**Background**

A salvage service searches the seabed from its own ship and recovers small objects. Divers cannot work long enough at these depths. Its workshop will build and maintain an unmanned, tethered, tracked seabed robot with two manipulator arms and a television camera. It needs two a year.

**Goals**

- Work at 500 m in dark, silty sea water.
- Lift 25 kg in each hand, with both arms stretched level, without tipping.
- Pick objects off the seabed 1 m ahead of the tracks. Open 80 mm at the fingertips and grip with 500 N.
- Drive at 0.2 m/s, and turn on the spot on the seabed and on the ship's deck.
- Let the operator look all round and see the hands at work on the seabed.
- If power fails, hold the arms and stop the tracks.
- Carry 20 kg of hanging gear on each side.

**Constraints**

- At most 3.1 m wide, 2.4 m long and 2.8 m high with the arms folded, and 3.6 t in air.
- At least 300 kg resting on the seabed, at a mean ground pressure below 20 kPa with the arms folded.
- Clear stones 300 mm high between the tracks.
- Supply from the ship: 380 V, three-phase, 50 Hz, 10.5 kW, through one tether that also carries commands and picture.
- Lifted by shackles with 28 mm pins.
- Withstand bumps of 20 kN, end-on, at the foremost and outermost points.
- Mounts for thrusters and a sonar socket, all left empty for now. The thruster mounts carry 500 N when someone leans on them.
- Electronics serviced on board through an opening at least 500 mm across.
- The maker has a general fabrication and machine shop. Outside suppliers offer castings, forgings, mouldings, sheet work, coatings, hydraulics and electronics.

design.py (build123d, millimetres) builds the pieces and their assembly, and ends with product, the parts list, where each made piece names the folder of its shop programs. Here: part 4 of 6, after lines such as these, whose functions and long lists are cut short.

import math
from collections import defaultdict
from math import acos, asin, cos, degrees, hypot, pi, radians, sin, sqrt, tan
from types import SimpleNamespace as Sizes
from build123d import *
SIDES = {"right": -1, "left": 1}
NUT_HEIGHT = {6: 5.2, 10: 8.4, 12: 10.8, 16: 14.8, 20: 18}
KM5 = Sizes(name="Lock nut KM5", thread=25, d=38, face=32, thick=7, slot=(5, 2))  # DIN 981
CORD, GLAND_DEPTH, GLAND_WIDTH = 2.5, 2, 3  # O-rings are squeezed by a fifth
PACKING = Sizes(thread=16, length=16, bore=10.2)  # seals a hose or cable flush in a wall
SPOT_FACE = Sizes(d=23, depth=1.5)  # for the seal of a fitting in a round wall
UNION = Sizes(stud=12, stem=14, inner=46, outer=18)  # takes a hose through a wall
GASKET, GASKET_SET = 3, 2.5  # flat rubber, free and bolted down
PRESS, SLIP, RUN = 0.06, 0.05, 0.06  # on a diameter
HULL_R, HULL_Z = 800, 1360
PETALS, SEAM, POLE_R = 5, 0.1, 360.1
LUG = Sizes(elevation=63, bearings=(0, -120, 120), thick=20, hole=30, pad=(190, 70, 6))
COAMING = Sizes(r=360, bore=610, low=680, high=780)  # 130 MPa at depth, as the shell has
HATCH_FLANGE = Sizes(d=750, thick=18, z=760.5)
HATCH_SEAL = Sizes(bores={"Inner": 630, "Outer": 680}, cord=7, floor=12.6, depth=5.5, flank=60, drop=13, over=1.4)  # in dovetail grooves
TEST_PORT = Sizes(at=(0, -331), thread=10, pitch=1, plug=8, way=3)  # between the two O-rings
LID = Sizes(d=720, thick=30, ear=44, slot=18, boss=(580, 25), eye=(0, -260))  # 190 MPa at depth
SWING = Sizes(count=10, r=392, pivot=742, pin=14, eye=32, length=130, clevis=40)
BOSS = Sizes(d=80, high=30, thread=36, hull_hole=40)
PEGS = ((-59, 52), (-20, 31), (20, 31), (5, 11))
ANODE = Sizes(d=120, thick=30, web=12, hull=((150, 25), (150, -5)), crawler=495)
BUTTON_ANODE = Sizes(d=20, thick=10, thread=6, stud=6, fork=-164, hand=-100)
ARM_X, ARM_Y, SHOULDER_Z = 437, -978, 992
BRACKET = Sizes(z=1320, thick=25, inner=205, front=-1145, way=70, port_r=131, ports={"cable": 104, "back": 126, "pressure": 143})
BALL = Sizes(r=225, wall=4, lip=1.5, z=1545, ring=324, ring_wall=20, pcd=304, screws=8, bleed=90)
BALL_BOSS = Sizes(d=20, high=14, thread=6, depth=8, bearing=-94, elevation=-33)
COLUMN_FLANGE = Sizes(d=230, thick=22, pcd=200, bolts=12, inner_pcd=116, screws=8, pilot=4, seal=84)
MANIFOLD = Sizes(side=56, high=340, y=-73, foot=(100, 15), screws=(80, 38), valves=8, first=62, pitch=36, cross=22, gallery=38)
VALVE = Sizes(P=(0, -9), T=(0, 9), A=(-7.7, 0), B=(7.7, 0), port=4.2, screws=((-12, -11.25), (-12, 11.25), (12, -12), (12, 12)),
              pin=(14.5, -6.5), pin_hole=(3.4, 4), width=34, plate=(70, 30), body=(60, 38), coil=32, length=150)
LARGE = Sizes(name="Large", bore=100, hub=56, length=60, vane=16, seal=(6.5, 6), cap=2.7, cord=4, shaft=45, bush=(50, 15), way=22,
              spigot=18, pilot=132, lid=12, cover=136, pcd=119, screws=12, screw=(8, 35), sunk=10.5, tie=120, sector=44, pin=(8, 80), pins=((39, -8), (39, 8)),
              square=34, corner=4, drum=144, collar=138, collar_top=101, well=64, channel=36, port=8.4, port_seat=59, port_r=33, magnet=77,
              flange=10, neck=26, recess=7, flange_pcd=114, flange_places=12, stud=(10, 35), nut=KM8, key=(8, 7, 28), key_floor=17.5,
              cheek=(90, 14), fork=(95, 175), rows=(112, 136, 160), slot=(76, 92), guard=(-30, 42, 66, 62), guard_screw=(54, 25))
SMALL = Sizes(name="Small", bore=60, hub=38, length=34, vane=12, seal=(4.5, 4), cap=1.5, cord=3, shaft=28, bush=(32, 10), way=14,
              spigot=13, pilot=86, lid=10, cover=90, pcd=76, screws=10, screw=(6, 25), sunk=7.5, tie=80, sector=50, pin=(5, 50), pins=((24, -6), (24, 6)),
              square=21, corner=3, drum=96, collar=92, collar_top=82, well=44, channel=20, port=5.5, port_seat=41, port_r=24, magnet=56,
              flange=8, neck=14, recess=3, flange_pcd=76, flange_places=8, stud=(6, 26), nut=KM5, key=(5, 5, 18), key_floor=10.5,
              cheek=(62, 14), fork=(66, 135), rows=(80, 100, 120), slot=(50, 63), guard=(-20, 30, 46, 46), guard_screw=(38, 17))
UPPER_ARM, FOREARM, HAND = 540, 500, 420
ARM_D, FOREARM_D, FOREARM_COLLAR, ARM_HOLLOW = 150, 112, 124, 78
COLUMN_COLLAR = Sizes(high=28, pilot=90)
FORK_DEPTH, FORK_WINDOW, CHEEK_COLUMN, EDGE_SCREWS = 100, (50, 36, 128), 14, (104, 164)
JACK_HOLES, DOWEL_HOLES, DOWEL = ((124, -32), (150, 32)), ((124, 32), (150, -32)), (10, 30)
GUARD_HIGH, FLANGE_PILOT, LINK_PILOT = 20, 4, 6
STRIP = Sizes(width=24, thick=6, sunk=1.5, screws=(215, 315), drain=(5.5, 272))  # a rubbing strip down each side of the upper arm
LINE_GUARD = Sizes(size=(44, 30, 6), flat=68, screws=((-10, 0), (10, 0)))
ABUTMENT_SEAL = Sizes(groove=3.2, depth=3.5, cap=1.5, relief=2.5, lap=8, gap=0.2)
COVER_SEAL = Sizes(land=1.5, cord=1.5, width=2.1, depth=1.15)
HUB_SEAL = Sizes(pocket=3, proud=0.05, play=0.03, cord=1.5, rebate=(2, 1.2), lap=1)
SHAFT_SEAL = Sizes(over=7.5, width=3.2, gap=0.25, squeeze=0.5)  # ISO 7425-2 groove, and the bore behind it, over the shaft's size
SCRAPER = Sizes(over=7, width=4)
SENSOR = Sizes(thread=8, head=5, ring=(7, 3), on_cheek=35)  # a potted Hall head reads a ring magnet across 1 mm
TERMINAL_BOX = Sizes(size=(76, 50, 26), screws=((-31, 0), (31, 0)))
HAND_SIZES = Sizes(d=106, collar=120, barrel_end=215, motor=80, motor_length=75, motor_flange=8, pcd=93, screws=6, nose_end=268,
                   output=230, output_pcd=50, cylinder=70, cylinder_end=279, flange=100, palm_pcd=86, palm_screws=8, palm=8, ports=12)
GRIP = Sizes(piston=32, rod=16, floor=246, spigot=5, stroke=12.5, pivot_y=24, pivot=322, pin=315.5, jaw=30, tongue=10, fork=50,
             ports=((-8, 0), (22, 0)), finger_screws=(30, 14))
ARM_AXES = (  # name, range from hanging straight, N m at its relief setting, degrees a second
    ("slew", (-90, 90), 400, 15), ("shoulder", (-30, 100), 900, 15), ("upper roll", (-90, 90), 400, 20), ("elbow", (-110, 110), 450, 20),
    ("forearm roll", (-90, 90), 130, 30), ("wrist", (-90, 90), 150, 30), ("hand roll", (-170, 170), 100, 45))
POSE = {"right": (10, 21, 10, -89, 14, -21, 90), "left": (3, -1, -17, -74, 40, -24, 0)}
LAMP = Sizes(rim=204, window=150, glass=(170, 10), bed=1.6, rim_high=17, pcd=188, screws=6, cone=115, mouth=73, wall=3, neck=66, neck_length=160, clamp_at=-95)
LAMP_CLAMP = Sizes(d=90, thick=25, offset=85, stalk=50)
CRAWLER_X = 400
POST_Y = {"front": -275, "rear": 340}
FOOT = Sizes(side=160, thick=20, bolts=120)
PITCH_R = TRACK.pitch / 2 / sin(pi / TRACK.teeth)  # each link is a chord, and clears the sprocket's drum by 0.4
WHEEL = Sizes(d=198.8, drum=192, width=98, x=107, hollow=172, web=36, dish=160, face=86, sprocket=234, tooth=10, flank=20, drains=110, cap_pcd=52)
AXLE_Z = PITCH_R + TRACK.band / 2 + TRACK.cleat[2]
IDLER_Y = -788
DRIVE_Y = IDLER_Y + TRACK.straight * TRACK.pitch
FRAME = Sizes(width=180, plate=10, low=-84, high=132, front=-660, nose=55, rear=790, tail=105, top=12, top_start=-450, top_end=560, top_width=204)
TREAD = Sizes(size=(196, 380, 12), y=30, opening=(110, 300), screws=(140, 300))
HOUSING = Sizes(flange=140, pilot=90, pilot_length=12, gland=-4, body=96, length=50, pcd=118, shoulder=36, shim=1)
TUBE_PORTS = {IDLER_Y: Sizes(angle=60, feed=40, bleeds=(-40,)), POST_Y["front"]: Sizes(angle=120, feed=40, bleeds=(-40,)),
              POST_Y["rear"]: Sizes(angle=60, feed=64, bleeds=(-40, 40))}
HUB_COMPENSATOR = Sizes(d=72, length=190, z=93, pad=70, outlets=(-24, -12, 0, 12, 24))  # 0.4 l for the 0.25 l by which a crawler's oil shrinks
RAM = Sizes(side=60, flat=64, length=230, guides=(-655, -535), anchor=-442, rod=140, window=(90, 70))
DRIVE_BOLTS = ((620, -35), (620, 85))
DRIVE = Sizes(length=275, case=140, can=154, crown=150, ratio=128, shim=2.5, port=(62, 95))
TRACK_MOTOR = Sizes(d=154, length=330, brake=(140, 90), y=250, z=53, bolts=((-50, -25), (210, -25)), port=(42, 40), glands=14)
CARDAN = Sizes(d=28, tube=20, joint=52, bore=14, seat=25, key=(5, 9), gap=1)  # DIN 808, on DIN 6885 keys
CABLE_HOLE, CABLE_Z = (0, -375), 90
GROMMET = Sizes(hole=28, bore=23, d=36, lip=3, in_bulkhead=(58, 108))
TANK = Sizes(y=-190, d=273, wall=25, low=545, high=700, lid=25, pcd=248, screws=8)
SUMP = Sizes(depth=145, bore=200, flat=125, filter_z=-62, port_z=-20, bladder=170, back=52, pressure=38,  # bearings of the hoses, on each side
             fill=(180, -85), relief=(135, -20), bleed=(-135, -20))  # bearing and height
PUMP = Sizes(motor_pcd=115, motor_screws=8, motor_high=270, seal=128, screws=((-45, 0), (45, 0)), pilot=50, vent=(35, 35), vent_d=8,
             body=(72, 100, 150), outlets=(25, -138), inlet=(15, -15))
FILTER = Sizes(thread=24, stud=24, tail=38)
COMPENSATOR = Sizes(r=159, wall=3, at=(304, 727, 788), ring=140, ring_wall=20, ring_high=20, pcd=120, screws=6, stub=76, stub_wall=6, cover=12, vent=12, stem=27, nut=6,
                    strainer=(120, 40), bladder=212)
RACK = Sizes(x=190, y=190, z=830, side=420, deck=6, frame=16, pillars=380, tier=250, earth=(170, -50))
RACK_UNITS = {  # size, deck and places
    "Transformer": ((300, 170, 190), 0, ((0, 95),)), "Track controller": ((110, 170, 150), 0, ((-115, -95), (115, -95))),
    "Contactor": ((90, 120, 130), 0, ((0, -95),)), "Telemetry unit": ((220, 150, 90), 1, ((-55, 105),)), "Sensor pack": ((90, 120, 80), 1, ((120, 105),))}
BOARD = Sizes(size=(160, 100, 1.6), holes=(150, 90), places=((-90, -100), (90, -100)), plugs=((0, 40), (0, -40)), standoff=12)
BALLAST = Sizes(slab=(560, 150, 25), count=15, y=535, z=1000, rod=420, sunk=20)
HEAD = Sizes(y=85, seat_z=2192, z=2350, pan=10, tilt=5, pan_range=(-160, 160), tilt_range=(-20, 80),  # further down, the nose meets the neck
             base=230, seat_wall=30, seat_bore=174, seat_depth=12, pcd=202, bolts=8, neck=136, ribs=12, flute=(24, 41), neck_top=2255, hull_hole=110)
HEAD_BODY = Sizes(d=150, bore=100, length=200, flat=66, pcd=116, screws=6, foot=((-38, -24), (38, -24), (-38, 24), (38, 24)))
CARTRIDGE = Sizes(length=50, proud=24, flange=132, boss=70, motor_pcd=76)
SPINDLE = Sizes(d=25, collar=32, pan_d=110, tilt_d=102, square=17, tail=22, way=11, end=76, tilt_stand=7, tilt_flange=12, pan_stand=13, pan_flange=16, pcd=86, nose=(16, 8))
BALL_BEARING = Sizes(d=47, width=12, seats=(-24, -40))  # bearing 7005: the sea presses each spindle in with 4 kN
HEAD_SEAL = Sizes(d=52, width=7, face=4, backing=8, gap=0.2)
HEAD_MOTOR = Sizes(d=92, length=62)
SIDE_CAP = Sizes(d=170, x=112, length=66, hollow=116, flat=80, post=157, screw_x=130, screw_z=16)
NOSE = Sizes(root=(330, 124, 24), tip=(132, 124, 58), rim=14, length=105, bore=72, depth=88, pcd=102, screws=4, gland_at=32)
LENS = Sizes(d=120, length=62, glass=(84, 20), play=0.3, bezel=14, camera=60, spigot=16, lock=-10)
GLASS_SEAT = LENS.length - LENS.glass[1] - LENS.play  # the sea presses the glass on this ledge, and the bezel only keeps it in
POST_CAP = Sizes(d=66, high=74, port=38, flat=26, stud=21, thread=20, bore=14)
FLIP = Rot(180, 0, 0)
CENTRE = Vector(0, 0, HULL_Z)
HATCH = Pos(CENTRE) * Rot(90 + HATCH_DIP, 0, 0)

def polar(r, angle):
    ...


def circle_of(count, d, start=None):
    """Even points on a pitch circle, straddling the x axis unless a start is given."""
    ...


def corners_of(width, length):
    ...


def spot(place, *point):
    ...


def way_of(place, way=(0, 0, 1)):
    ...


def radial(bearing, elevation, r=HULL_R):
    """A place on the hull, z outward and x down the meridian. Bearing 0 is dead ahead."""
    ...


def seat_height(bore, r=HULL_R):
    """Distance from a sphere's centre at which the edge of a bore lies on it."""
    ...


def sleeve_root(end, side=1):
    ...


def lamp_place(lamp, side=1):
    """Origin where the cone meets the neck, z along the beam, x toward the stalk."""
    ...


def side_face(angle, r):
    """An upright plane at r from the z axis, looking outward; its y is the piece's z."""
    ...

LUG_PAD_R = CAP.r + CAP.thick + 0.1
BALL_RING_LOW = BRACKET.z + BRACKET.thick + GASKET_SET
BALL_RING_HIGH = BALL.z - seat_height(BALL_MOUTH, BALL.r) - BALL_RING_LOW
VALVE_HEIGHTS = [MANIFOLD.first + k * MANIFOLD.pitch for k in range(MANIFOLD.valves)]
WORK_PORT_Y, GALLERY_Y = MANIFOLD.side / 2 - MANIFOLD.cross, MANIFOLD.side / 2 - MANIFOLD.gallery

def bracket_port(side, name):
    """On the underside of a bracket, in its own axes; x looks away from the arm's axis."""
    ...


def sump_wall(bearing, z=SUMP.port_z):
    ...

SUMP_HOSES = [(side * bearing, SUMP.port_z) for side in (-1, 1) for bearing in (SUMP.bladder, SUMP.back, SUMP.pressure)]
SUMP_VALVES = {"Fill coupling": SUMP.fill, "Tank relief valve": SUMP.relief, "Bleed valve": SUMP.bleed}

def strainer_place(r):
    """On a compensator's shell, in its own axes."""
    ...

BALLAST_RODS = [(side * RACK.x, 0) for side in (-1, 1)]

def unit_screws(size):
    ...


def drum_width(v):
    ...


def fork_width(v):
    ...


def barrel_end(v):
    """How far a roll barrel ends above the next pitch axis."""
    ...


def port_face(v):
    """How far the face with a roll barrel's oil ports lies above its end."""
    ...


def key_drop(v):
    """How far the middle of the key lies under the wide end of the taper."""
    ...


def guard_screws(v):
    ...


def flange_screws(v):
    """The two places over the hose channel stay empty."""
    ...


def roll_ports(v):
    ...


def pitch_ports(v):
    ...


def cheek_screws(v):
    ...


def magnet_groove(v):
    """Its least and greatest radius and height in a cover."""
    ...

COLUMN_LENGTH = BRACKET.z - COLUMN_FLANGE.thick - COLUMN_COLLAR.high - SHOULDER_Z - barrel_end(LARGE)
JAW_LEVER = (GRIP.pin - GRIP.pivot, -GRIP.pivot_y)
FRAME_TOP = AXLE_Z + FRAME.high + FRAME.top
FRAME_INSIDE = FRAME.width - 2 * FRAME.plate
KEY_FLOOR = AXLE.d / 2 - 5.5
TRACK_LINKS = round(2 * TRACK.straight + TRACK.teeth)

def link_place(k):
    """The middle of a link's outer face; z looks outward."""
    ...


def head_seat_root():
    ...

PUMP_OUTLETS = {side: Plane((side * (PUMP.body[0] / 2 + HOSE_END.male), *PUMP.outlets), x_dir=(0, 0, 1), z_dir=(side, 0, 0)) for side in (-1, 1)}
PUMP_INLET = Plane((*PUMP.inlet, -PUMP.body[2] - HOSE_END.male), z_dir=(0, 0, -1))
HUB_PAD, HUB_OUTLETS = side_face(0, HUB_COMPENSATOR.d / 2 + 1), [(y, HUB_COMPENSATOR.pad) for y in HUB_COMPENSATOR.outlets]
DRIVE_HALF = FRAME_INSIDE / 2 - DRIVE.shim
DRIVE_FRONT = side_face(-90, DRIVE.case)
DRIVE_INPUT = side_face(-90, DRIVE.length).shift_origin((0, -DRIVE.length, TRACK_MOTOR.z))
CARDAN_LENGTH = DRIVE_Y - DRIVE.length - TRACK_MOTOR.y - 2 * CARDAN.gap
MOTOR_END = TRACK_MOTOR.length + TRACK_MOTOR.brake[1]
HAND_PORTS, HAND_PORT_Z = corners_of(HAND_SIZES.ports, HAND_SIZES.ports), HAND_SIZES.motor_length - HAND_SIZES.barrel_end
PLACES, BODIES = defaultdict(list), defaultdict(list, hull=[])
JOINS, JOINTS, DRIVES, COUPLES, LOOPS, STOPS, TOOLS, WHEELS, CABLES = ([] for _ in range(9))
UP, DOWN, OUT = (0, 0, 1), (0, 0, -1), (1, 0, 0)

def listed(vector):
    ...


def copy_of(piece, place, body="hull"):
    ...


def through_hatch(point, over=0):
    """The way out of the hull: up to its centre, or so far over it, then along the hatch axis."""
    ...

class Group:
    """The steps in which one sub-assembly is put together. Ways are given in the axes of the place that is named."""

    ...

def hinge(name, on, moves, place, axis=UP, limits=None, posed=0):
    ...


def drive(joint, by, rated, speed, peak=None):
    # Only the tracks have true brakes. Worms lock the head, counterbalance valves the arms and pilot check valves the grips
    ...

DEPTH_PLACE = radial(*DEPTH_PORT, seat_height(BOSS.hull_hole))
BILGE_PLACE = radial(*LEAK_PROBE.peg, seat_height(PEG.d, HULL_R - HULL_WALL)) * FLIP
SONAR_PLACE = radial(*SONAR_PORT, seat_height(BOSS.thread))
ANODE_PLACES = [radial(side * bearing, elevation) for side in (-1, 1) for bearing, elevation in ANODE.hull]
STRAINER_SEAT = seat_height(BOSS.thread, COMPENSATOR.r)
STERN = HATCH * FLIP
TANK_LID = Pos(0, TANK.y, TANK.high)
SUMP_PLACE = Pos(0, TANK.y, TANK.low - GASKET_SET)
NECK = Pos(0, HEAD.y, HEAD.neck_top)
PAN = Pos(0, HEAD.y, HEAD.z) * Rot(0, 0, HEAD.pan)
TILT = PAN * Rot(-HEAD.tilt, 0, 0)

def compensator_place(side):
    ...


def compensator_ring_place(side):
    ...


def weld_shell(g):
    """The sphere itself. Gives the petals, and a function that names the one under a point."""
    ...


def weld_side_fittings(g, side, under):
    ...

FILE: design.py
def weld_hull(g):
    """Gives the names of the sleeves and clevises, and the places of the socket caps."""
    petals, under = weld_shell(g)
    crown = g.put("Crown", STERN, weld=petals[PETALS:])
    g.put("Port boss", STERN * Pos(0, 0, seat_height(BOSS.hull_hole)), weld=crown)
    tank = Group("tank")
    tube_name = tank.put("Tank", Pos(0, TANK.y, TANK.low), weld=petals[0])  # a 12 mm fillet on each side of the shell: 120 MPa in their throats
    tank.put("Tank lid", TANK_LID, weld=tube_name)  # the oil lifts it: an 8 mm fillet inside the tube, and a 6 mm one on its ledge
    g.add(tank, TANK_LID, DOWN)
    for side in (-1, 1):
        place = Plane((side * RACK.x - RACK.frame / 2, RACK.y, RACK.z), x_dir=(0, 1, 0), z_dir=OUT).location
        g.put("Rack frame", place, how=through_hatch(spot(place, 0, -100, 0)), weld=petals[0])
        place = Plane((side * RACK.x - BALLAST.slab[2] / 2, BALLAST.y, BALLAST.z), x_dir=(0, 1, 0), z_dir=OUT).location
        g.put("Ballast seat", place, how=through_hatch(spot(place, 0, -100, 0)), weld=under(place * Pos(0, -150, 0)))
    g.put("Peg", BILGE_PLACE, how=through_hatch(BILGE_PLACE.position), weld=petals[0])
    coaming = g.put("Coaming", HATCH, weld=petals[:PETALS])
    g.put("Hatch flange", HATCH * Pos(0, 0, HATCH_FLANGE.z), weld=coaming)
    clevises = [g.put("Clevis", swing_place(k) * Rot(90, 0, 0), way=OUT, weld=coaming) for k in range(SWING.count)]
    cap = g.put("Top cap", Pos(CENTRE), weld=[petals[PETALS], petals[PETALS + 1], petals[-1]])
    g.put("Head seat", head_seat_root().place, weld=cap)
    for bearing in LUG.bearings:
        pad = g.put("Lug pad", radial(bearing, LUG.elevation, 0), weld=cap)
        place = radial(bearing, LUG.elevation, LUG_PAD_R + LUG.pad[2] + 0.1) * Rot(90, 0, 0) * Pos(0, 0, -LUG.thick / 2)
        g.put("Lifting lug", place, way=(0, 1, 0), weld=pad)
    for piece, place in [*(("Peg", radial(*at)) for at in PEGS), *(("Peg", at) for at in ANODE_PLACES), ("Port boss", SONAR_PLACE), ("Port boss", DEPTH_PLACE)]:
        g.put(piece, place, weld=under(place))
    sleeves = {(end, side): g.put(f"{end.title()} sleeve", sleeve_root(end, side).place, weld=under(sleeve_root(end, side).place))
               for end in POST_Y for side in (-1, 1)}
    return sleeves, clevises, [place for side in (-1, 1) for place in weld_side_fittings(g, side, under)]


def swing_place(k):
    return HATCH * Rot(0, 0, 360 * k / SWING.count) * Pos(SWING.r, 0, SWING.pivot)


def fit_anode(g, seat):
    g.put("Anode", seat, travel=100)
    g.put("Bolt M12x30", seat * Pos(0, 0, ANODE.web), travel=100)


def fit_axle(g, name, place, wheel, shaft, turn=0):
    """Bearings, seals and both wheels of one axle, which is the body of that name."""
    wheels = []
    for k, flip in enumerate((Pos(), FLIP)):
        seat, end = place * flip * Pos(0, 0, FRAME.width / 2), place * Rot(0, 0, turn) * flip
        bearing = seat * Pos(0, 0, HOUSING.shoulder) * FLIP
        g.put("Housing shim", seat)
        g.put("Taper bearing cone", bearing, name, DOWN, press=shaft)
        bench = Group(f"{name} housing {k + 1}")
        housing = bench.put("Bearing housing", seat)
        bench.put("Taper bearing cup", bearing, press=housing)
        bench.put("Axle seal", seat * Pos(0, 0, HOUSING.length) * FLIP, way=DOWN, press=housing)
        bench.put("O-ring 86", seat * Pos(0, 0, HOUSING.gland - GLAND_WIDTH / 2), way=DOWN)
        g.add(bench, seat)
        g.screws("Screw M10x20", seat * Pos(0, 0, 10), circle_of(4, HOUSING.pcd))
        wheels.append(g.put(wheel, end * Pos(0, 0, WHEEL.x), name))
        cap = end * Pos(0, 0, WHEEL.x + WHEEL.face)
        g.put("Hub cap", cap, name)
        g.screws("Screw M6x20", cap * Pos(0, 0, 10), circle_of(4, WHEEL.cap_pcd, 0), name)
        g.put("Bolt M12x30", cap * Pos(0, 0, 10), name)
    return wheels


def hub_tube_place(side, y):
    return Pos(side * CRAWLER_X, y, AXLE_Z) * Plane.YZ.location


def hub_tube_port(side, y, z):
    return hub_tube_place(side, y) * side_face(TUBE_PORTS[y].angle, HOUSING.flange / 2 - SPOT_FACE.depth).location * Pos(0, z)


MOTOR_PLACE = Pos(0, TRACK_MOTOR.y, TRACK_MOTOR.z) * Rot(90, 0, 0)
HUB_COMPENSATOR_PLACE = Pos(0, RAM.anchor, HUB_COMPENSATOR.z) * Rot(90, 0, 0)


def from_below(aft):
    return {"path": [[0, aft, 0], [0, 0, -250]]}


def fit_track_drive(g, hand, base, output, axle):
    """The motor goes into the frame from below; the cardan shaft and the gearbox follow from behind."""
    def bolt_in(bolts):
        for way in (1, -1):
            points = [(way * y, z) for y, z in bolts]
            g.screws("Drive shim", base * side_face(90 - 90 * way, DRIVE_HALF).location, points, how={"from": DOWN, "travel": 250})  # picked to fill the gap
            g.screws("Bolt M12x30", base * side_face(90 - 90 * way, FRAME.width / 2).location, points)

    rotor, place, case = f"{hand} track rotor", base * MOTOR_PLACE, base * Pos(0, DRIVE_Y, 0)
    motor, gearbox = Group(f"{hand} track motor unit"), Group(f"{hand} gearbox")
    parts = motor.unit(("Track motor", place), ("Track motor shaft", place, rotor), place)
    motor.put("Line nipple", place * Pos(*TRACK_MOTOR.port, MOTOR_END))
    g.add(motor, place, how=from_below(-8))
    bolt_in(TRACK_MOTOR.bolts)
    g.put("Cardan shaft", place * Pos(0, 0, -CARDAN.gap - CARDAN_LENGTH), rotor, DOWN, 600)
    gears = [copy_of("Track drive input", case * DRIVE_INPUT.location, rotor), copy_of("Track drive output", output, axle)]
    gearbox.step([copy_of("Track drive", case), *gears], case)
    gearbox.put("Line nipple", case * DRIVE_FRONT.location * Pos(*DRIVE.port))
    g.add(gearbox, base, (0, 1, 0), 450)
    bolt_in(DRIVE_BOLTS)
    hinge(f"{hand} track motor", "hull", rotor, place)
    COUPLES.append({"follows": f"{hand} track motor", "drive": f"{hand} track", "ratio": DRIVE.ratio, "between": gears, "unit": True})
    drive(f"{hand} track", parts, 1000, round(degrees(250 / PITCH_R)), 1250)  # 9.55 N m x 128 x 0.85, and 0.25 m/s


def build_crawler(hand, side):
    g, base = Group(f"{hand} crawler"), Pos(side * CRAWLER_X, 0, AXLE_Z)
    top = g.put("Top plate", base * Pos(0, 0, FRAME.high))
    plates = [g.put("Side plate", base * Plane.YZ.offset(x).location, way=(0, -1, 0), weld=top) for x in (-FRAME.width / 2, FRAME_INSIDE / 2)]
    for piece, places in (("Ram guide", RAM.guides), ("Bulkhead", [RAM.anchor])):
        for y in places:
            g.put(piece, base * Pos(0, y + FRAME.top, 0) * Rot(90, 0, 0), way=(0, -1, 0), weld=plates)
    for piece, y in zip(("Axle tube", "Rear axle tube"), POST_Y.values()):
        g.put(piece, hub_tube_place(side, y), weld=plates)
    deck = Pos(side * CRAWLER_X, 0, FRAME_TOP)
    g.put("Towing lug", deck * Pos(side * 22, POST_Y["rear"] - FOOT.side / 2 - 12, 0) * Rot(90, 0, 0), way=(0, 1, 0), weld=top)

    g.put("Grommet", base * Pos(*CABLE_HOLE, FRAME.high))
    g.put("Grommet", base * Pos(0, RAM.anchor + FRAME.top, 0) * Rot(90, 0, 0) * Pos(*GROMMET.in_bulkhead))
    feeder, wall = Group(f"{hand} hub compensator unit"), base * HUB_COMPENSATOR_PLACE
    feeder.put("Hub compensator", wall)
    feeder.screws("Line nipple", wall * HUB_PAD.location, HUB_OUTLETS)
    g.add(feeder, wall)
    g.put("Nut M20", wall * Pos(0, 0, -FRAME.top) * FLIP, how=from_below(30))

    axles = {name: base * Pos(0, y, 0) * Rot(0, 90, 0) for name, y in (("track", DRIVE_Y), ("idler", IDLER_Y), *((f"{end} wheels", y) for end, y in POST_Y.items()))}
    slide, aft = Group(f"{hand} tensioner"), base * Rot(-90, 0, 0)
    slide.put("Ram", aft * Pos(0, 0, IDLER_Y + RAM.flat), weld=slide.put("Idler tube", hub_tube_place(side, IDLER_Y)))
    slide.put("Tension rod", aft * Pos(0, 0, IDLER_Y + RAM.flat + RAM.length - 35 + RAM.rod))
    slide.put("Nut M20", aft * Pos(0, 0, RAM.anchor - NUT_HEIGHT[20]))
    g.add(slide, aft, DOWN, 450)
    g.put("Nut M20", aft * Pos(0, 0, RAM.anchor + FRAME.top), how=from_below(45))
    for y, ports in TUBE_PORTS.items():
        for piece, z in (("Line nipple", ports.feed), *(("Bleed valve", z) for z in ports.bleeds)):
            port = hub_tube_port(side, y, z)
            way_in = {"path": [listed(way_of(port) * 15), *from_below(48 if y > 0 else -48)["path"]]} if y != IDLER_Y else None
            g.put(piece, port, travel=40, how=way_in)

    wheels = {}
    for name, place in axles.items():
        body = f"{hand} {name} axle"
        turn = 180 * (name == "track")  # half a tooth
        if name == "track":
            output = place * Rot(0, 0, turn)
            fit_track_drive(g, hand, base, output, body)
            keyed = Group(f"{hand} keyed axle")
            shaft = keyed.put("Drive axle", output, body)
            keyed.put("Key", output * side_face(0, KEY_FLOOR).location, body)
            g.add(keyed, place, travel=400)
        else:
            shaft = g.put("Axle", place, body, travel=400)
        wheels[name] = fit_axle(g, body, place, "Road wheel" if "wheels" in name else "Sprocket", shaft, turn)
        hinge(f"{hand} {name}", "hull", body, place)
    for end, (row, pairs) in enumerate(((1, [("idler", "track")]), (-1, [("rear wheels", "track"), ("front wheels", "idler")]))):
        loop = base * Pos(row * (WHEEL.x + WHEEL.width / 2), 0, 0)
        chain = g.put("Track chain", loop, how={"in_place": "wound"})
        cleats = defaultdict(list)
        for k in range(TRACK_LINKS):
            place = loop * link_place(k)
            cleats[tuple(listed(way_of(place)))].append(copy_of("Cleat", place))
        for way, names in cleats.items():
            g.step(names, loop, way, 60)
            JOINS.extend([name, chain, "weld"] for name in names)
        COUPLES.extend({"follows": f"{hand} {a}", "drive": f"{hand} {b}", "between": [wheels[a][end], wheels[b][end]], "belt": chain} for a, b in pairs)

    WHEELS.append([f"{hand} track", wheels["track"][0]])
    fit_anode(g, deck * Pos(0, ANODE.crawler, 0))
    g.put("Tread plate", deck * Pos(0, TREAD.y, 0))
    g.screws("Bolt M8x25", deck * Pos(0, TREAD.y, TREAD.size[2]), corners_of(*TREAD.screws))
    for end, y in POST_Y.items():
        leg, root = Group(f"{hand} {end} leg"), sleeve_root(end, side)
        leg.put(f"{end.title()} post", root.place * Pos(0, 0, root.length) * FLIP, weld=leg.put("Foot", deck * Pos(0, y, 0)))
        g.add(leg, deck)
        g.screws("Bolt M12x35", deck * Pos(0, y, FOOT.thick), corners_of(FOOT.bolts, FOOT.bolts), travel=450)
    return g


def deck_place(level):
    return Pos(0, RACK.y, RACK.z + level * (RACK.deck + RACK.tier))

def earth_place(side):
    aft, up = RACK.earth
    return Plane((side * (RACK.x - RACK.frame / 2), RACK.y + aft, RACK.z + up), x_dir=(0, 1, 0), z_dir=(-side, 0, 0)).location


def fit_ballast(g):
    """Slabs of 16 kg are handed in through the hatch and stacked on two rods."""
    seat, thick = Pos(0, BALLAST.y, BALLAST.z), BALLAST.slab[2]
    top = BALLAST.rod - BALLAST.sunk
    over = BALLAST.z + top + thick - HULL_Z
    for at in BALLAST_RODS:
        g.put("Ballast rod", seat * Pos(*at, top), how=through_hatch(spot(seat, *at, top / 2)))
    for k in range(BALLAST.count):
        g.put("Ballast slab", seat * Pos(0, 0, k * thick), how=through_hatch(spot(seat, 0, 0, (k + 0.5) * thick), over))
    for at in BALLAST_RODS:
        place = seat * Pos(*at, BALLAST.count * thick)
        g.put("Nut M12", place, how=through_hatch(place.position, over))


def fit_rack(g):
    for side in (-1, 1):
        way_in = {"path": [[-40 * side, 0, 0], *through_hatch(spot(earth_place(side), 0, 0, 40))["path"]]}
        g.put("Earth lug", earth_place(side), how=way_in)
        g.put("Screw M8x16", earth_place(side) * Pos(0, 0, 3), how=way_in)
    for level, piece in enumerate(("Power deck", "Control deck")):
        tier, place = Group(piece.lower()), deck_place(level)
        top = place * Pos(0, 0, RACK.deck)
        tier.put(piece, place)
        for name, (size, on, places) in RACK_UNITS.items():
            for at in places if on == level else ():
                tier.put(name, top * Pos(*at))
                tier.screws("Screw M8x20", place * Pos(*at) * FLIP, unit_screws(size))
        for at in BOARD.places if level else ():
            tier.screws("Board standoff", top * Pos(*at), corners_of(*BOARD.holes))
            tier.put("Valve board", top * Pos(*at, BOARD.standoff))
            tier.screws("Screw M3x6", top * Pos(*at, BOARD.standoff + BOARD.size[2]), corners_of(*BOARD.holes))
        g.add(tier, place, how=through_hatch(spot(place, 0, 0, 50 if level else 100)))
        for at in corners_of(2 * RACK.x, RACK.pillars):
            g.put("Screw M8x20" if level else "Rack pillar", top * Pos(*at), how=through_hatch(spot(top, *at)))


def fit_packing(g, face, body="hull"):
    g.put("Packing sleeve", face * Pos(0, 0, -PACKING.length - 0.5), body, travel=60)


def outer_cone(port):
    return port * Pos(0, 0, UNION.outer)


def inner_cone(port):
    """Its x is the port's y, which is up on the sump."""
    return port * Pos(0, 0, -UNION.inner) * Rot(0, 0, 90) * FLIP


def sump_port(bearing, z=SUMP.port_z):
    return SUMP_PLACE * sump_wall(bearing, z).offset(-SPOT_FACE.depth).location


def bladder_cone(side):
    return compensator_ring_place(side) * Pos(0, 0, -COMPENSATOR.stem) * Rot(0, 0, -90 - 25 * side) * FLIP


FILTER_PLACE = SUMP_PLACE * side_face(-90, SUMP.flat).location * Pos(0, SUMP.filter_z)
FILTER_CONE = FILTER_PLACE * Pos(0, 0, -FILTER.tail) * FLIP


def fit_power_pack(g):
    """The three hoses inside have loops, so that their nuts are done up while the sump hangs 80 under the tank."""
    g.put(f"O-ring {PUMP.seal}", TANK_LID * Pos(0, 0, TANK.lid - GLAND_DEPTH / 2), how=through_hatch(TANK_LID.position))
    motor, pump, sump = Group("pump motor unit"), Group("pump unit"), Group("sump unit")
    motor.put("Pump motor", TANK_LID * Pos(0, 0, TANK.lid))
    motor.put("Bleed valve", TANK_LID * Pos(*PUMP.vent, TANK.lid + PUMP.motor_high))
    g.add(motor, TANK_LID, how=through_hatch(spot(TANK_LID, 0, 0, 130)))
    g.screws("Screw M8x35", TANK_LID * FLIP, circle_of(PUMP.motor_screws, PUMP.motor_pcd), travel=300)
    pump.put("Pump", TANK_LID)
    pump.put("Suction hose end", TANK_LID * PUMP_INLET.location)
    for outlet in PUMP_OUTLETS.values():
        pump.put("Hose elbow", TANK_LID * outlet.location)
    g.add(pump, TANK_LID, DOWN)
    g.screws("Screw M8x25", TANK_LID * Pos(0, 0, -12) * FLIP, PUMP.screws, travel=300)
    g.put("Sump gasket", SUMP_PLACE, way=DOWN)
    sump.put("Sump", SUMP_PLACE)
    sump.put("Filter", FILTER_PLACE, travel=60)
    sump.put("Suction hose end", FILTER_CONE, how={"path": [[0, 15, 0], [0, 0, 150]]})
    for at in SUMP_HOSES:
        sump.put("Bulkhead union" if abs(at[0]) == SUMP.pressure else "Stud union", sump_port(*at), travel=60)
        sump.put("Hose end", outer_cone(sump_port(*at)), travel=60)
    for side in (-1, 1):
        cone = inner_cone(sump_port(side * SUMP.pressure))
        sump.put("Hose elbow", cone, how={"path": [listed(way_of(cone) * 15), [0, 0, 150]]})
    for piece, at in SUMP_VALVES.items():
        sump.put(piece, sump_port(*at), travel=60)
    g.add(sump, SUMP_PLACE, DOWN)
    g.screws("Screw M10x120", SUMP_PLACE * Pos(0, 0, -102) * FLIP, circle_of(TANK.screws, TANK.pcd), travel=300)
    for side in (-1, 1):
        cover_place = compensator_ring_place(side) * Pos(0, 0, -COMPENSATOR.cover)
        g.put("Strainer", compensator_place(side) * strainer_place(STRAINER_SEAT + BOSS.high), travel=60)
        g.put("Bladder", compensator_ring_place(side), how={"in_place": "opened"})
        g.put("Compensator cover", cover_place, way=DOWN)
        g.screws("Screw M8x20", cover_place * FLIP, circle_of(COMPENSATOR.screws, COMPENSATOR.pcd))
        g.put("Stem nut", cover_place * FLIP, travel=60)
        g.put("Hose elbow", bladder_cone(side), travel=60)


def close_hatch(g, clevises):
    # The lid has no hinge, and lifts off. Both shoulders are raised level, and a tackle between the spheres takes its 150 kg by an eye in its top edge.
    # All ten bolts are slackened and swung clear. A tag line at the lower eye eases the lid out until it hangs plumb; it is then lowered and carried forward under the arms.
    # Before a dive, a vacuum drawn at the plug between the two O-rings proves both.
    for k, host in enumerate(clevises):
        g.put("Swing bolt", swing_place(k), way=OUT, travel=40)
        g.put("Clevis pin", swing_place(k) * Rot(90, 0, 0) * Pos(0, 0, -SWING.clevis / 2), travel=50, press=host)
    seat = HATCH * Pos(0, 0, COAMING.high)
    for which in HATCH_SEAL.bores:
        g.put(f"{which} hatch seal", seat * Pos(0, 0, -HATCH_SEAL.depth / 2), travel=100)
    g.put("Hatch lid", seat, travel=100)
    g.screws("Nut M16", seat * Pos(0, 0, LID.thick), circle_of(SWING.count, 2 * SWING.r, 0), travel=80)
    g.put("Lid eye", seat * Pos(*LID.eye, LID.thick) * Rot(0, 0, 90), travel=60)
    g.put("Test plug", seat * Pos(*TEST_PORT.at, LID.thick), travel=30)


def fit_shaft_seats(g, v, seat, body, host):
    """What lies round a rotor's shaft at one end of its chamber. The place is that of a cover there."""
    floor = seat * Pos(0, 0, HUB_SEAL.pocket - v.spigot)
    g.put(f"{v.name} shaft seal", floor * Pos(0, 0, v.bush[1]), body, DOWN)
    g.put(f"{v.name} bush", floor, body, DOWN, press=host)
    g.put(f"{v.name} hub O-ring", floor * Pos(0, 0, -HUB_SEAL.rebate[1] / 2), body, DOWN)
    g.put(f"{v.name} hub seal", floor * FLIP, body)
    g.put(f"{v.name} scraper", seat * Pos(0, 0, v.lid - SCRAPER.width), body, press=host)


def fit_cover(g, v, seat, body, magnet=True):
    """A cover with its bush and seals. Grease keeps the O-ring in its groove."""
    lid = Group(f"{v.name} cover {len(PLACES[v.name + ' cover']) + 1}")
    name = lid.put(f"{v.name} cover", seat, body)
    fit_shaft_seats(lid, v, seat, body, name)
    lid.put(f"{v.name} cover O-ring", seat * Pos(0, 0, COVER_SEAL.depth / 2 - v.spigot), body, DOWN)
    if magnet:
        lid.put(f"{v.name} ring magnet", seat * Pos(0, 0, magnet_groove(v)[1]), body, glue=name)
    g.add(lid, seat)


def screw_cover(g, v, seat, body, kind="cover"):
    g.screws(f"{v.name} {kind} screw", seat * Pos(0, 0, v.lid - v.sunk), circle_of(v.screws, v.pcd), body)


def fit_button_anode(g, place, angle, r, z, body):
    g.put("Button anode", place * side_face(angle, r).location * Pos(0, z), body, travel=40)


def fit_abutment(g, v, middle, body, way):
    sealed = Group(f"{v.name} abutment {len(PLACES[v.name + ' abutment']) + 1}")
    name = sealed.put(f"{v.name} abutment", middle, body)
    sealed.put(f"{v.name} abutment ring", middle * Rot(90, 0, 0), body)
    for turn in (90, -90):
        sealed.put(f"{v.name} abutment seal", middle * Rot(turn, 0, 0) * Pos(0, 0, (SLIP - ABUTMENT_SEAL.groove) / 2), body, (0, 1, 0), 100)
    for at in v.pins:
        sealed.put(f"{v.name} abutment pin", middle * Pos(*at, -v.pin[1] / 2), body, press=name)
    g.add(sealed, middle, way)


def fit_rotor(g, v, kind, place, body, way):
    """A tapered fitting sleeve, laid in the cover's seat, leads the seals of vane and abutment into the bore."""
    sealed = Group(f"{body} rotor")
    name = sealed.put(f"{v.name} {kind} rotor", place, body)
    sealed.put(f"{v.name} vane cord", place * Rot(90, 0, 0), body, OUT)
    sealed.put(f"{v.name} vane seal", place * Rot(90, 0, 0) * Pos(0, 0, (SLIP - v.seal[0]) / 2), body, OUT)
    g.add(sealed, place, way)
    return name


def roll_cover_place(v, end):
    return end * Pos(0, 0, v.recess + v.lid) * FLIP


def fit_roll_actuator(g, v, piece, end, angle, bodies):
    """Fills a barrel whose lower end is at the place given, all but the cover's screws."""
    barrel = g.put(piece, end, bodies[0])
    middle = end * Pos(0, 0, v.recess + v.lid + drum_width(v) / 2)
    fit_shaft_seats(g, v, middle * Pos(0, 0, drum_width(v) / 2), bodies[0], barrel)
    rotor = fit_rotor(g, v, "roll", middle * Rot(0, 0, 180 + angle), bodies[1], DOWN)
    fit_abutment(g, v, middle, bodies[0], DOWN)
    fit_cover(g, v, roll_cover_place(v, end), bodies[0])
    g.screws("Line nipple", end * Pos(0, 0, port_face(v)), roll_ports(v), bodies[0])
    return [barrel, rotor]


def fit_pitch_actuator(arm, v, above, below, bodies):
    """Draws the output flange onto the taper of the roll rotor above, builds a drum aside, and hangs that under the flange by its studs."""
    collar = above * Pos(0, 0, v.collar_top)
    keyed = collar * Rot(0, 0, 180)
    arm.put(f"{v.name} key", keyed * side_face(0, v.key_floor).location * Pos(0, v.flange + v.neck - key_drop(v)), bodies[0], travel=100)
    arm.put(f"{v.name} output flange", keyed, bodies[0], DOWN, 100)
    arm.put(v.nut.name, collar * Pos(0, 0, -FLANGE_PILOT) * FLIP, bodies[0], travel=60)
    arm.put(f"{v.name} roll sensor", keyed * Pos(v.magnet / 2, 0) * FLIP * Rot(0, 0, 30), bodies[0], travel=60)

    g = Group(f"{bodies[0]} drum")
    drum = g.put(f"{v.name} knuckle", above, bodies[0])
    middle = above * Rot(0, -90, 0)
    right, left = (middle * turn * Pos(0, 0, drum_width(v) / 2) for turn in (Pos(), FLIP))
    fit_cover(g, v, right, bodies[0], magnet=False)
    screw_cover(g, v, right, bodies[0])
    rotor = fit_rotor(g, v, "pitch", below * Rot(0, 90, 0), bodies[1], UP)
    fit_abutment(g, v, middle, bodies[0], DOWN)
    fit_cover(g, v, left, bodies[0])
    screw_cover(g, v, left, bodies[0])
    fit_button_anode(g, above, 90, v.drum / 2 - SPOT_FACE.depth, 0, bodies[0])
    g.screws("Line nipple", above * Pos(0, 0, v.port_seat), pitch_ports(v), bodies[0])
    m = v.stud[0]
    g.screws(f"{v.name} stud", collar * Pos(0, 0, v.flange + m), flange_screws(v), bodies[0])
    arm.add(g, above, DOWN)
    for side in (-1, 1):
        through_gap = {"path": [listed(way_of(collar) * (m + 0.5)), listed(way_of(collar, (0, side, 0)) * v.collar)]}
        arm.screws(f"Nut M{m}", collar * Pos(0, 0, v.flange), [(x, y) for x, y in flange_screws(v) if y * side > 0], bodies[0], how=through_gap)
    return [drum, rotor]


def cheek_place(v, link, turn=0):
    """On the outer face of a cheek."""
    return link * Rot(0, 0, turn) * Pos(fork_width(v) / 2 + v.cheek[1], 0, 0) * Rot(0, 90, 0)


def fit_link(arm, v, link, place, body, rotor, dowelled=None):
    """Hangs a link on a pitch rotor by its two cheeks. On the large size they are steel: the shoulder's torque puts 160 MPa on the edges of their squares."""
    width, thick = v.cheek
    for turn in (0, 180):
        outer = cheek_place(v, place, turn)
        arm.put(f"{v.name} cheek", outer * Pos(0, 0, -thick), body, press=rotor)
        if not turn:
            arm.add(link, place, DOWN)
            arm.put("Pitch sensor", outer * Pos(*polar(v.magnet / 2, SENSOR.on_cheek)), body, travel=60)
        for at in DOWEL_HOLES if dowelled else ():
            arm.put("Cheek dowel", outer * Pos(*at, -DOWEL[1]), body, travel=100, press=dowelled)
        arm.screws("Screw M8x20", outer * Pos(0, 0, -8.5), cheek_screws(v), body)
        for side in (-1, 1) if v is LARGE else ():
            arm.screws("Screw M6x8", outer * side_face(90 * side, width / 2).location, [(-side * x, -thick / 2) for x in EDGE_SCREWS], body, 40)
        arm.put(f"{v.name} pivot block", outer, body)
        arm.screws("Screw M5x30", outer * Pos(0, 0, GUARD_HIGH), guard_screws(v), body)


def build_hand(hand, wrist, rolled_hand, bodies):
    h, g = HAND_SIZES, Group(f"{hand} hand unit")
    fixed, turning = bodies

    def down(place, z):
        return place * Pos(0, 0, -z)

    g.put("Hand barrel", wrist, fixed)
    fit_button_anode(g, wrist, 90, h.d / 2 - SPOT_FACE.depth, BUTTON_ANODE.hand, fixed)
    plumbed = Group(f"{hand} hand roll unit")
    motor = plumbed.unit(("Hand roll actuator", wrist, fixed), ("Hand roll output", rolled_hand, turning), wrist)
    plumbed.screws("Line nipple", wrist * Pos(0, 0, HAND_PORT_Z), HAND_PORTS, fixed)
    g.add(plumbed, wrist, DOWN)
    nose = g.put("Nose ring", down(wrist, h.barrel_end + h.motor_flange), fixed, DOWN)
    g.put("Nose bush", down(wrist, h.nose_end), fixed, DOWN, press=nose)
    g.screws("Screw M6x60", down(wrist, h.nose_end - 6.5) * FLIP, circle_of(h.screws, h.pcd), fixed)
    g.screws("O-ring 5", down(rolled_hand, h.output + GLAND_DEPTH / 2) * FLIP, GRIP.ports, turning)
    cylinder = g.put("Grip cylinder", rolled_hand, turning, DOWN)
    g.screws("Screw M6x50", down(rolled_hand, h.cylinder_end - 9) * FLIP, circle_of(4, h.output_pcd), turning)
    plunger, body = Group(f"{hand} plunger"), f"{hand} piston"
    piston = plunger.put("Grip piston", rolled_hand, body)
    plunger.put("O-ring 28", down(rolled_hand, h.cylinder_end - GRIP.spigot - GRIP.stroke - 6 - GLAND_WIDTH / 2), body)
    g.add(plunger, rolled_hand, DOWN)
    g.put("O-ring 32", down(rolled_hand, h.cylinder_end - GLAND_WIDTH / 2), turning, DOWN)
    gland = Group(f"{hand} palm and seal")
    palm = gland.put("Palm", rolled_hand, turning)
    gland.put("O-ring 16", down(rolled_hand, h.cylinder_end + GLAND_WIDTH / 2), turning)
    g.add(gland, rolled_hand, DOWN)
    g.screws("Screw M6x16", down(rolled_hand, h.cylinder_end + h.palm) * FLIP, circle_of(h.palm_screws, h.palm_pcd), turning)

    grip, pin = f"{hand} grip", down(rolled_hand, GRIP.pin)
    JOINTS.append({"name": grip, "type": "slide", "on": turning, "moves": body, "at": listed(pin.position), "axis": listed(way_of(pin, DOWN)), "range": [0, GRIP.stroke]})
    jaws = []
    for k in (1, 2):
        pivot, jaw = rolled_hand * Rot(0, 0, 180 * k) * Pos(0, GRIP.pivot_y, -GRIP.pivot) * Rot(0, 90, 0), f"{hand} jaw {k}"
        jaws.append(g.put("Jaw", pivot, jaw, (0, 1, 0)))
        g.put("Jaw pin", pivot * Pos(0, 0, -GRIP.fork / 2), turning, press=palm)
        hinge(f"{jaw} pivot", turning, jaw, pivot, limits=(0, 30))
        LOOPS.append({"between": [jaw, body], "type": "slot", "at": listed(pin.position), "axis": listed(way_of(pivot)),
                      "along": listed(way_of(pivot, JAW_LEVER).normalized())})
    g.put("Crosshead pin", pin * Rot(0, 90, 0) * Pos(0, 0, -14), body, press=piston)
    for side in (-1, 1):
        g.put("Set screw M8x8", pin * Rot(0, 90 * side, 0) * Pos(0, 0, GRIP.fork / 2 - 1.5), turning, travel=40)
    STOPS.extend([{"joint": grip, "at": 0, "between": jaws}, {"joint": grip, "at": GRIP.stroke, "between": [piston, palm]}])
    drive(grip, [cylinder, piston], 4800, 2.5)  # 8 MPa on the rod side gives 600 N and 20 mm/s at the tips
    TOOLS.append({"on": palm, "at": listed(down(rolled_hand, HAND - 20).position), "payload_kg": 25})
    return g, motor


def arm_frames(hand):
    """The column's body and frame, then those after each of the seven axes."""
    frames = [Pos(SIDES[hand] * ARM_X, ARM_Y, SHOULDER_Z)]
    for k, (angle, drop) in enumerate(zip(POSE[hand], (0, 0, UPPER_ARM, 0, FOREARM, 0, 0))):
        frames.append(frames[-1] * Pos(0, 0, -drop) * (Rot(-angle, 0, 0) if k % 2 else Rot(0, 0, angle)))
    links = ("shoulder knuckle", "upper arm", "elbow knuckle", "forearm", "wrist knuckle", "hand", "palm")
    return ["hull", *(f"{hand} {link}" for link in links)], frames


def roll_end(hand, k):
    """The lower end of the barrel that holds roll axis k."""
    return arm_frames(hand)[1][k + 1] * Rot(0, 0, -POSE[hand][k]) * Pos(0, 0, barrel_end(SMALL if k == 4 else LARGE))


def build_arm(hand):
    bodies, frames = arm_frames(hand)
    for k, (name, limits, _, _) in enumerate(ARM_AXES):
        hinge(f"{hand} {name}", bodies[k], bodies[k + 1], frames[k + 1], (-1, 0, 0) if k % 2 else UP, limits, POSE[hand][k])
    arm, actuators = Group(f"{hand} arm"), []
    for k, piece, v in ((0, "Column", LARGE), (2, "Upper arm", LARGE), (4, "Forearm", SMALL)):
        end, body, place = roll_end(hand, k), bodies[k], frames[k]
        if k:
            link, roll = Group(f"{hand} {piece.lower()} unit"), Group(f"{hand} {ARM_AXES[k][0]} unit")
            fork = link.put(piece, place, body)
            fit_button_anode(link, place, 90 if v is LARGE else -90, FORK_DEPTH / 2, BUTTON_ANODE.fork, body)
            if piece == "Forearm":
                face = place * side_face(-90, FORK_DEPTH / 2).location * Pos(0, -FORK_WINDOW[2])
                link.put("Terminal box", face, body)
                link.screws("Screw M5x30", face * Pos(0, 0, TERMINAL_BOX.size[2] - 5.5), TERMINAL_BOX.screws, body)
            actuators.append(fit_roll_actuator(roll, v, f"{v.name} roll housing", end, POSE[hand][k], bodies[k:]))
            link.add(roll, end, DOWN)
            screw_cover(link, v, roll_cover_place(v, end), body, "tie")
            fit_link(arm, LARGE, link, place, body, actuators[k - 1][1], fork)
        else:
            actuators.append(fit_roll_actuator(arm, v, piece, end, POSE[hand][k], bodies))
            screw_cover(arm, v, roll_cover_place(v, end), body)
            top = end * Pos(0, 0, COLUMN_LENGTH + COLUMN_COLLAR.high)
            arm.put("Column collar", end * Pos(0, 0, COLUMN_LENGTH))
            arm.put("Column flange", top)
            arm.screws("Screw M10x60", top * Pos(0, 0, COLUMN_FLANGE.thick - 10.5), circle_of(COLUMN_FLANGE.screws, COLUMN_FLANGE.inner_pcd))
            arm.put(f"O-ring {COLUMN_FLANGE.seal}", top * Pos(0, 0, COLUMN_FLANGE.thick - GLAND_DEPTH / 2))
        actuators.append(fit_pitch_actuator(arm, v, frames[k + 1], frames[k + 2], bodies[k + 1:]))
    link, motor = build_hand(hand, frames[6], frames[7], bodies[6:])
    fit_link(arm, SMALL, link, frames[6], bodies[6], actuators[-1][1])
    for angle in (0, 180):
        face = frames[1] * side_face(angle, LINE_GUARD.flat).location * Pos(0, LARGE.collar_top + LARGE.flange / 2)
        arm.put("Line guard", face, bodies[1], travel=60)
        arm.screws("Screw M5x12", face * Pos(0, 0, LINE_GUARD.size[2]), LINE_GUARD.screws, bodies[1], 60)
        flat = frames[2] * Rot(0, 0, angle) * Pos(ARM_D / 2 - STRIP.sunk, 0, 0) * Rot(0, 90, 0)
        arm.put("Arm strip", flat, bodies[2], travel=60)
        arm.screws("Screw M5x12", flat * Pos(0, 0, STRIP.thick / 2), [(x, 0) for x in STRIP.screws], bodies[2], 60)
    for (name, _, torque, speed), by in zip(ARM_AXES, [*actuators, motor]):
        drive(f"{hand} {name}", by, torque, speed)
    return arm


def manifold_place(side):
    return Pos(side * ARM_X, ARM_Y + MANIFOLD.y, BRACKET.z + BRACKET.thick)


def valve_place(side, z):
    return manifold_place(side) * side_face(90, MANIFOLD.side / 2).location * Pos(0, z)


def ball_ring_place(side):
    return Pos(side * ARM_X, ARM_Y, BALL_RING_LOW)


def ball_bleed(side):
    return ball_ring_place(side) * side_face(BALL.bleed, BALL.ring / 2 - SPOT_FACE.depth).location * Pos(0, BALL_RING_HIGH / 2)


def shoulder_port(side, name):
    return Pos(side * ARM_X, ARM_Y, BRACKET.z) * bracket_port(side, name)


def fit_shoulder(g, hand, side):
    under = Pos(side * ARM_X, ARM_Y, BRACKET.z) * FLIP
    g.add(build_arm(hand), under, how={"path": [[0, 0, -5], [0, -1400, 0]]})

    def screws_round_column(piece, face, points):
        for way in (-1, 1):
            g.screws(piece, face, [(x, y) for x, y in points if x * way > 0], how={"path": [[0, 0, -90], [70 * way, 0, 0], [0, -600, 0]]})

    screws_round_column("Screw M10x35", under * Pos(0, 0, COLUMN_FLANGE.thick), circle_of(COLUMN_FLANGE.bolts, COLUMN_FLANGE.pcd))
    g.put("Line gland", under * FLIP * Pos(0, 0, COLUMN_FLANGE.pilot))
    fit_packing(g, shoulder_port(side, "cable"))
    past_column = {"path": [[0, 0, -60], [-70 * side, 0, 0], [0, -600, 0]]}
    for name, union in (("back", "Stud union"), ("pressure", "Bulkhead union")):
        g.put(union, shoulder_port(side, name), how=past_column)
        g.put("Hose elbow", outer_cone(shoulder_port(side, name)), how=past_column)
    g.put("Hose end", inner_cone(shoulder_port(side, "pressure")))
    tower, place, thick = Group(f"{hand} valve tower"), manifold_place(side), VALVE.plate[1]
    tower.put("Manifold", place)
    tower.put("Gallery plug", place * Pos(0, GALLERY_Y, 1) * FLIP)
    tower.put("Banjo union", place * Pos(0, GALLERY_Y, MANIFOLD.high))
    for level, piece, heights in ((0, "Relief plate", VALVE_HEIGHTS), (1, "Counterbalance plate", VALVE_HEIGHTS[:-1]), (1, "Check plate", VALVE_HEIGHTS[-1:]), (2, "Valve", VALVE_HEIGHTS)):
        tower.screws(piece, valve_place(side, 0) * Pos(0, 0, level * thick), [(0, z) for z in heights])
    tower.screws("Screw M5x100", valve_place(side, 0) * Pos(0, 0, 3 * thick), [(x, z + y) for z in VALVE_HEIGHTS for x, y in VALVE.screws])
    for way in (-1, 1):
        tower.screws("Line nipple", place * side_face(90 - 90 * way, MANIFOLD.side / 2).location, [(way * WORK_PORT_Y, z) for z in VALVE_HEIGHTS])
    g.add(tower, place, travel=500)
    g.screws("Screw M8x25", place * Pos(0, 0, MANIFOLD.foot[1]), corners_of(*MANIFOLD.screws), travel=400)
    g.put("Ball gasket", ball_ring_place(side) * Pos(0, 0, -GASKET_SET))
    ball, centre = Group(f"{hand} shoulder sphere"), Pos(side * ARM_X, ARM_Y, BALL.z)
    base = ball.put("Ball ring", ball_ring_place(side))
    bowl = ball.put("Ball bottom", centre * FLIP, way=DOWN, weld=base)
    ball.put("Ball top", centre, weld=bowl)
    ball.put("Ball boss", centre * Pos(-CENTRE) * radial(side * BALL_BOSS.bearing, BALL_BOSS.elevation, BALL.r), weld=bowl)
    ball.put("Bleed valve", ball_bleed(side), travel=60)
    g.add(ball, centre, travel=900)
    screws_round_column("Bolt M8x40", under, circle_of(BALL.screws, BALL.pcd))


def fit_lamp(g, name, lamp, side):
    place, unit = lamp_place(lamp, side), Group(name)
    neck = unit.put("Lamp neck", place)
    unit.put("Lamp cone", place, weld=neck)
    unit.put("Lamp bulb", place * Pos(0, 0, 6))
    mouth = place * Pos(0, 0, LAMP.cone)
    unit.put("Glass seal", mouth * Pos(0, 0, LAMP.bed))
    unit.put("Lamp glass", mouth * Pos(0, 0, LAMP.bed))
    unit.put("Glass seal", mouth * Pos(0, 0, LAMP.bed + LAMP.glass[1]) * FLIP, way=DOWN)
    unit.put("Lamp rim", mouth)
    unit.screws("Screw M6x16", mouth * Pos(0, 0, -LAMP.wall) * FLIP, circle_of(LAMP.screws, LAMP.pcd))
    unit.put("Gland", place * Pos(0, 0, -LAMP.neck_length) * FLIP)
    collar = place * Pos(0, 0, LAMP.clamp_at)
    g.put("Lamp clamp", collar, clamp=neck)
    g.put("Screw M10x30", collar * Pos(LAMP_CLAMP.offset, 0, LAMP_CLAMP.thick - 10.5))
    g.add(unit, place)
    g.put("Screw M8x30", collar * side_face(90, 16).location * Pos(54, LAMP_CLAMP.thick / 2), travel=60)


def fit_spindle(g, place, host, bodies, spindle):
    """spindle() presses the spindle through both seals into the first bearing, whose inner ring stands on a tube through the housing's open back.
    The second bearing follows under a sleeve that bears on both its rings, with spindle and housing backed. A lock nut preloads the pair."""
    def bearing(z, way):
        seat = place * Pos(0, 0, z)
        return g.unit(("Head bearing outer ring", seat, bodies[0]), ("Head bearing inner ring", seat, bodies[1]), seat, way)

    first = bearing(BALL_BEARING.seats[0], UP)
    back, sealed = place * Pos(0, 0, HEAD_SEAL.face - HEAD_SEAL.width), Group(f"backing ring {len(PLACES['Backing ring']) + 1}")
    sealed.put("Backing ring", back * Pos(0, 0, -HEAD_SEAL.backing), bodies[0])
    sealed.put(f"O-ring {HEAD_SEAL.d - 2 * GLAND_DEPTH}", back * Pos(0, 0, -HEAD_SEAL.backing / 2), bodies[0])
    sealed.put("Inner head seal", back * Pos(0, 0, -(HEAD_SEAL.backing + SHAFT_SEAL.width) / 2), bodies[0])
    g.add(sealed, place)
    g.put("Head seal", back, bodies[0], press=host)
    shaft = spindle()
    for outer, inner in (first, bearing(BALL_BEARING.seats[1], DOWN)):
        JOINS.extend([[outer, host, "press"], [inner, shaft, "press"]])
    g.put(KM5.name, place * Pos(0, 0, BALL_BEARING.seats[1]) * FLIP, bodies[1])


def fit_head_motor(g, place, turned_place, bodies):
    face = Pos(0, 0, -CARTRIDGE.length)
    motor = g.unit(("Head motor", place * face, bodies[0]), ("Head motor output", turned_place * face, bodies[1]), place, DOWN)
    g.screws("Screw M6x70", place * face * Pos(0, 0, -HEAD_MOTOR.length) * FLIP, circle_of(4, CARTRIDGE.motor_pcd), bodies[0])
    return motor


def junction_place(side):
    return TILT * Pos(side * SIDE_CAP.post, 0, SIDE_CAP.flat) * Rot(0, 0, -90 if side > 0 else -25)


def junction_port(side):
    return junction_place(side) * side_face(0, POST_CAP.flat).location * Pos(0, POST_CAP.port)

NOSE_PLACE = TILT * Pos(0, -SIDE_CAP.flat, 0) * Rot(90, 0, 0)
NOSE_PORT = NOSE_PLACE * side_face(90, NOSE.root[1] / 2).location * Pos(0, NOSE.gland_at)


def build_head():
    top, bodies = Group("tilt unit"), ("head", "camera")
    top.put("Head body", PAN * Rot(0, 90, 0), "head")
    for side in (1, -1):
        out = Rot(0, 90 * side, 0) * Pos(0, 0, HEAD_BODY.length / 2 + CARTRIDGE.proud)
        place, trunnion = PAN * out, Group(f"trunnion {side + 2}")
        top.put("O-ring 100", place * Pos(0, 0, -CARTRIDGE.proud - GLAND_WIDTH / 2), "head")
        fit_spindle(trunnion, place, trunnion.put("Trunnion housing", place, "head"), bodies, lambda: trunnion.put("Tilt spindle", TILT * out, "camera"))
        if side > 0:
            drive("head tilt", fit_head_motor(trunnion, place, TILT * out, bodies), 30, 15)
        top.add(trunnion, place)
        top.screws("Screw M5x16", place * Pos(0, 0, 4.5 - CARTRIDGE.proud), circle_of(HEAD_BODY.screws, HEAD_BODY.pcd), "head")
        fit_packing(top, TILT * out * Pos(0, 0, SPINDLE.tilt_stand + SPINDLE.tilt_flange), "camera")
        cap = TILT * Plane((side * SIDE_CAP.x, 0, 0), x_dir=UP if side > 0 else (0, -1, 0), z_dir=(side, 0, 0)).location
        top.put("Side cap", cap, "camera")
        top.screws("Screw M6x40", cap * Pos(0, 0, SIDE_CAP.length - 6.5), circle_of(4, SPINDLE.pcd), "camera")
        top.put("Junction post", junction_place(side), "camera")
    top.put("Head nose", NOSE_PLACE, "camera")
    top.screws("Screw M8x25", NOSE_PLACE * Pos(0, 0, 15), corners_of(2 * SIDE_CAP.screw_x, 2 * SIDE_CAP.screw_z), "camera")
    for piece, port in (("Hose gland", NOSE_PORT), ("Hose gland", junction_port(-1)), ("Echo sounder", junction_port(1))):
        top.put(piece, port, "camera", travel=60)
    lens, front = Group("camera unit"), NOSE_PLACE * Pos(0, 0, NOSE.length)
    lens.put("Lens barrel", front, "camera")
    lens.put("Camera", front * Pos(0, 0, -LENS.camera), "camera", DOWN)
    lens.put("Set screw M5x5", front * side_face(-45, 35).location * Pos(0, LENS.lock), "camera")
    top.put(f"O-ring {NOSE.bore}", front * Pos(0, 0, -GLAND_WIDTH / 2), "camera")
    top.add(lens, front)
    mouth = front * Pos(0, 0, LENS.length)
    top.put("Window", front * Pos(0, 0, GLASS_SEAT), "camera")
    top.put("O-ring 84", mouth * Pos(0, 0, -GLAND_WIDTH / 2), "camera")
    top.put("Bezel", mouth, "camera")
    top.screws("Screw M6x80", mouth * Pos(0, 0, LENS.bezel - 6.5), circle_of(NOSE.screws, NOSE.pcd, 0), "camera")
    turned_neck = NECK * Rot(0, 0, HEAD.pan)
    top.put("O-ring 16", NECK * Pos(0, 0, SPINDLE.pan_stand + SPINDLE.pan_flange + GLAND_WIDTH / 2), "head", DOWN)
    spindle = top.put("Pan spindle", turned_neck, "head", DOWN)
    top.screws("Screw M6x25", turned_neck * Pos(0, 0, SPINDLE.pan_stand) * FLIP, HEAD_BODY.foot, "head")

    g = Group("head unit")
    fit_spindle(g, NECK, g.put("Pedestal", NECK), ("hull", "head"), lambda: g.add(top, NECK) or spindle)
    drive("head pan", fit_head_motor(g, NECK, turned_neck, ("hull", "head")), 30, 15)
    g.put("O-ring 170", Pos(0, HEAD.y, HEAD.seat_z - 3 - GLAND_WIDTH / 2), way=DOWN)
    hinge("head pan", "hull", "head", PAN, UP, HEAD.pan_range, HEAD.pan)
    hinge("head tilt", "head", "camera", PAN, (-1, 0, 0), HEAD.tilt_range, HEAD.tilt)
    return g
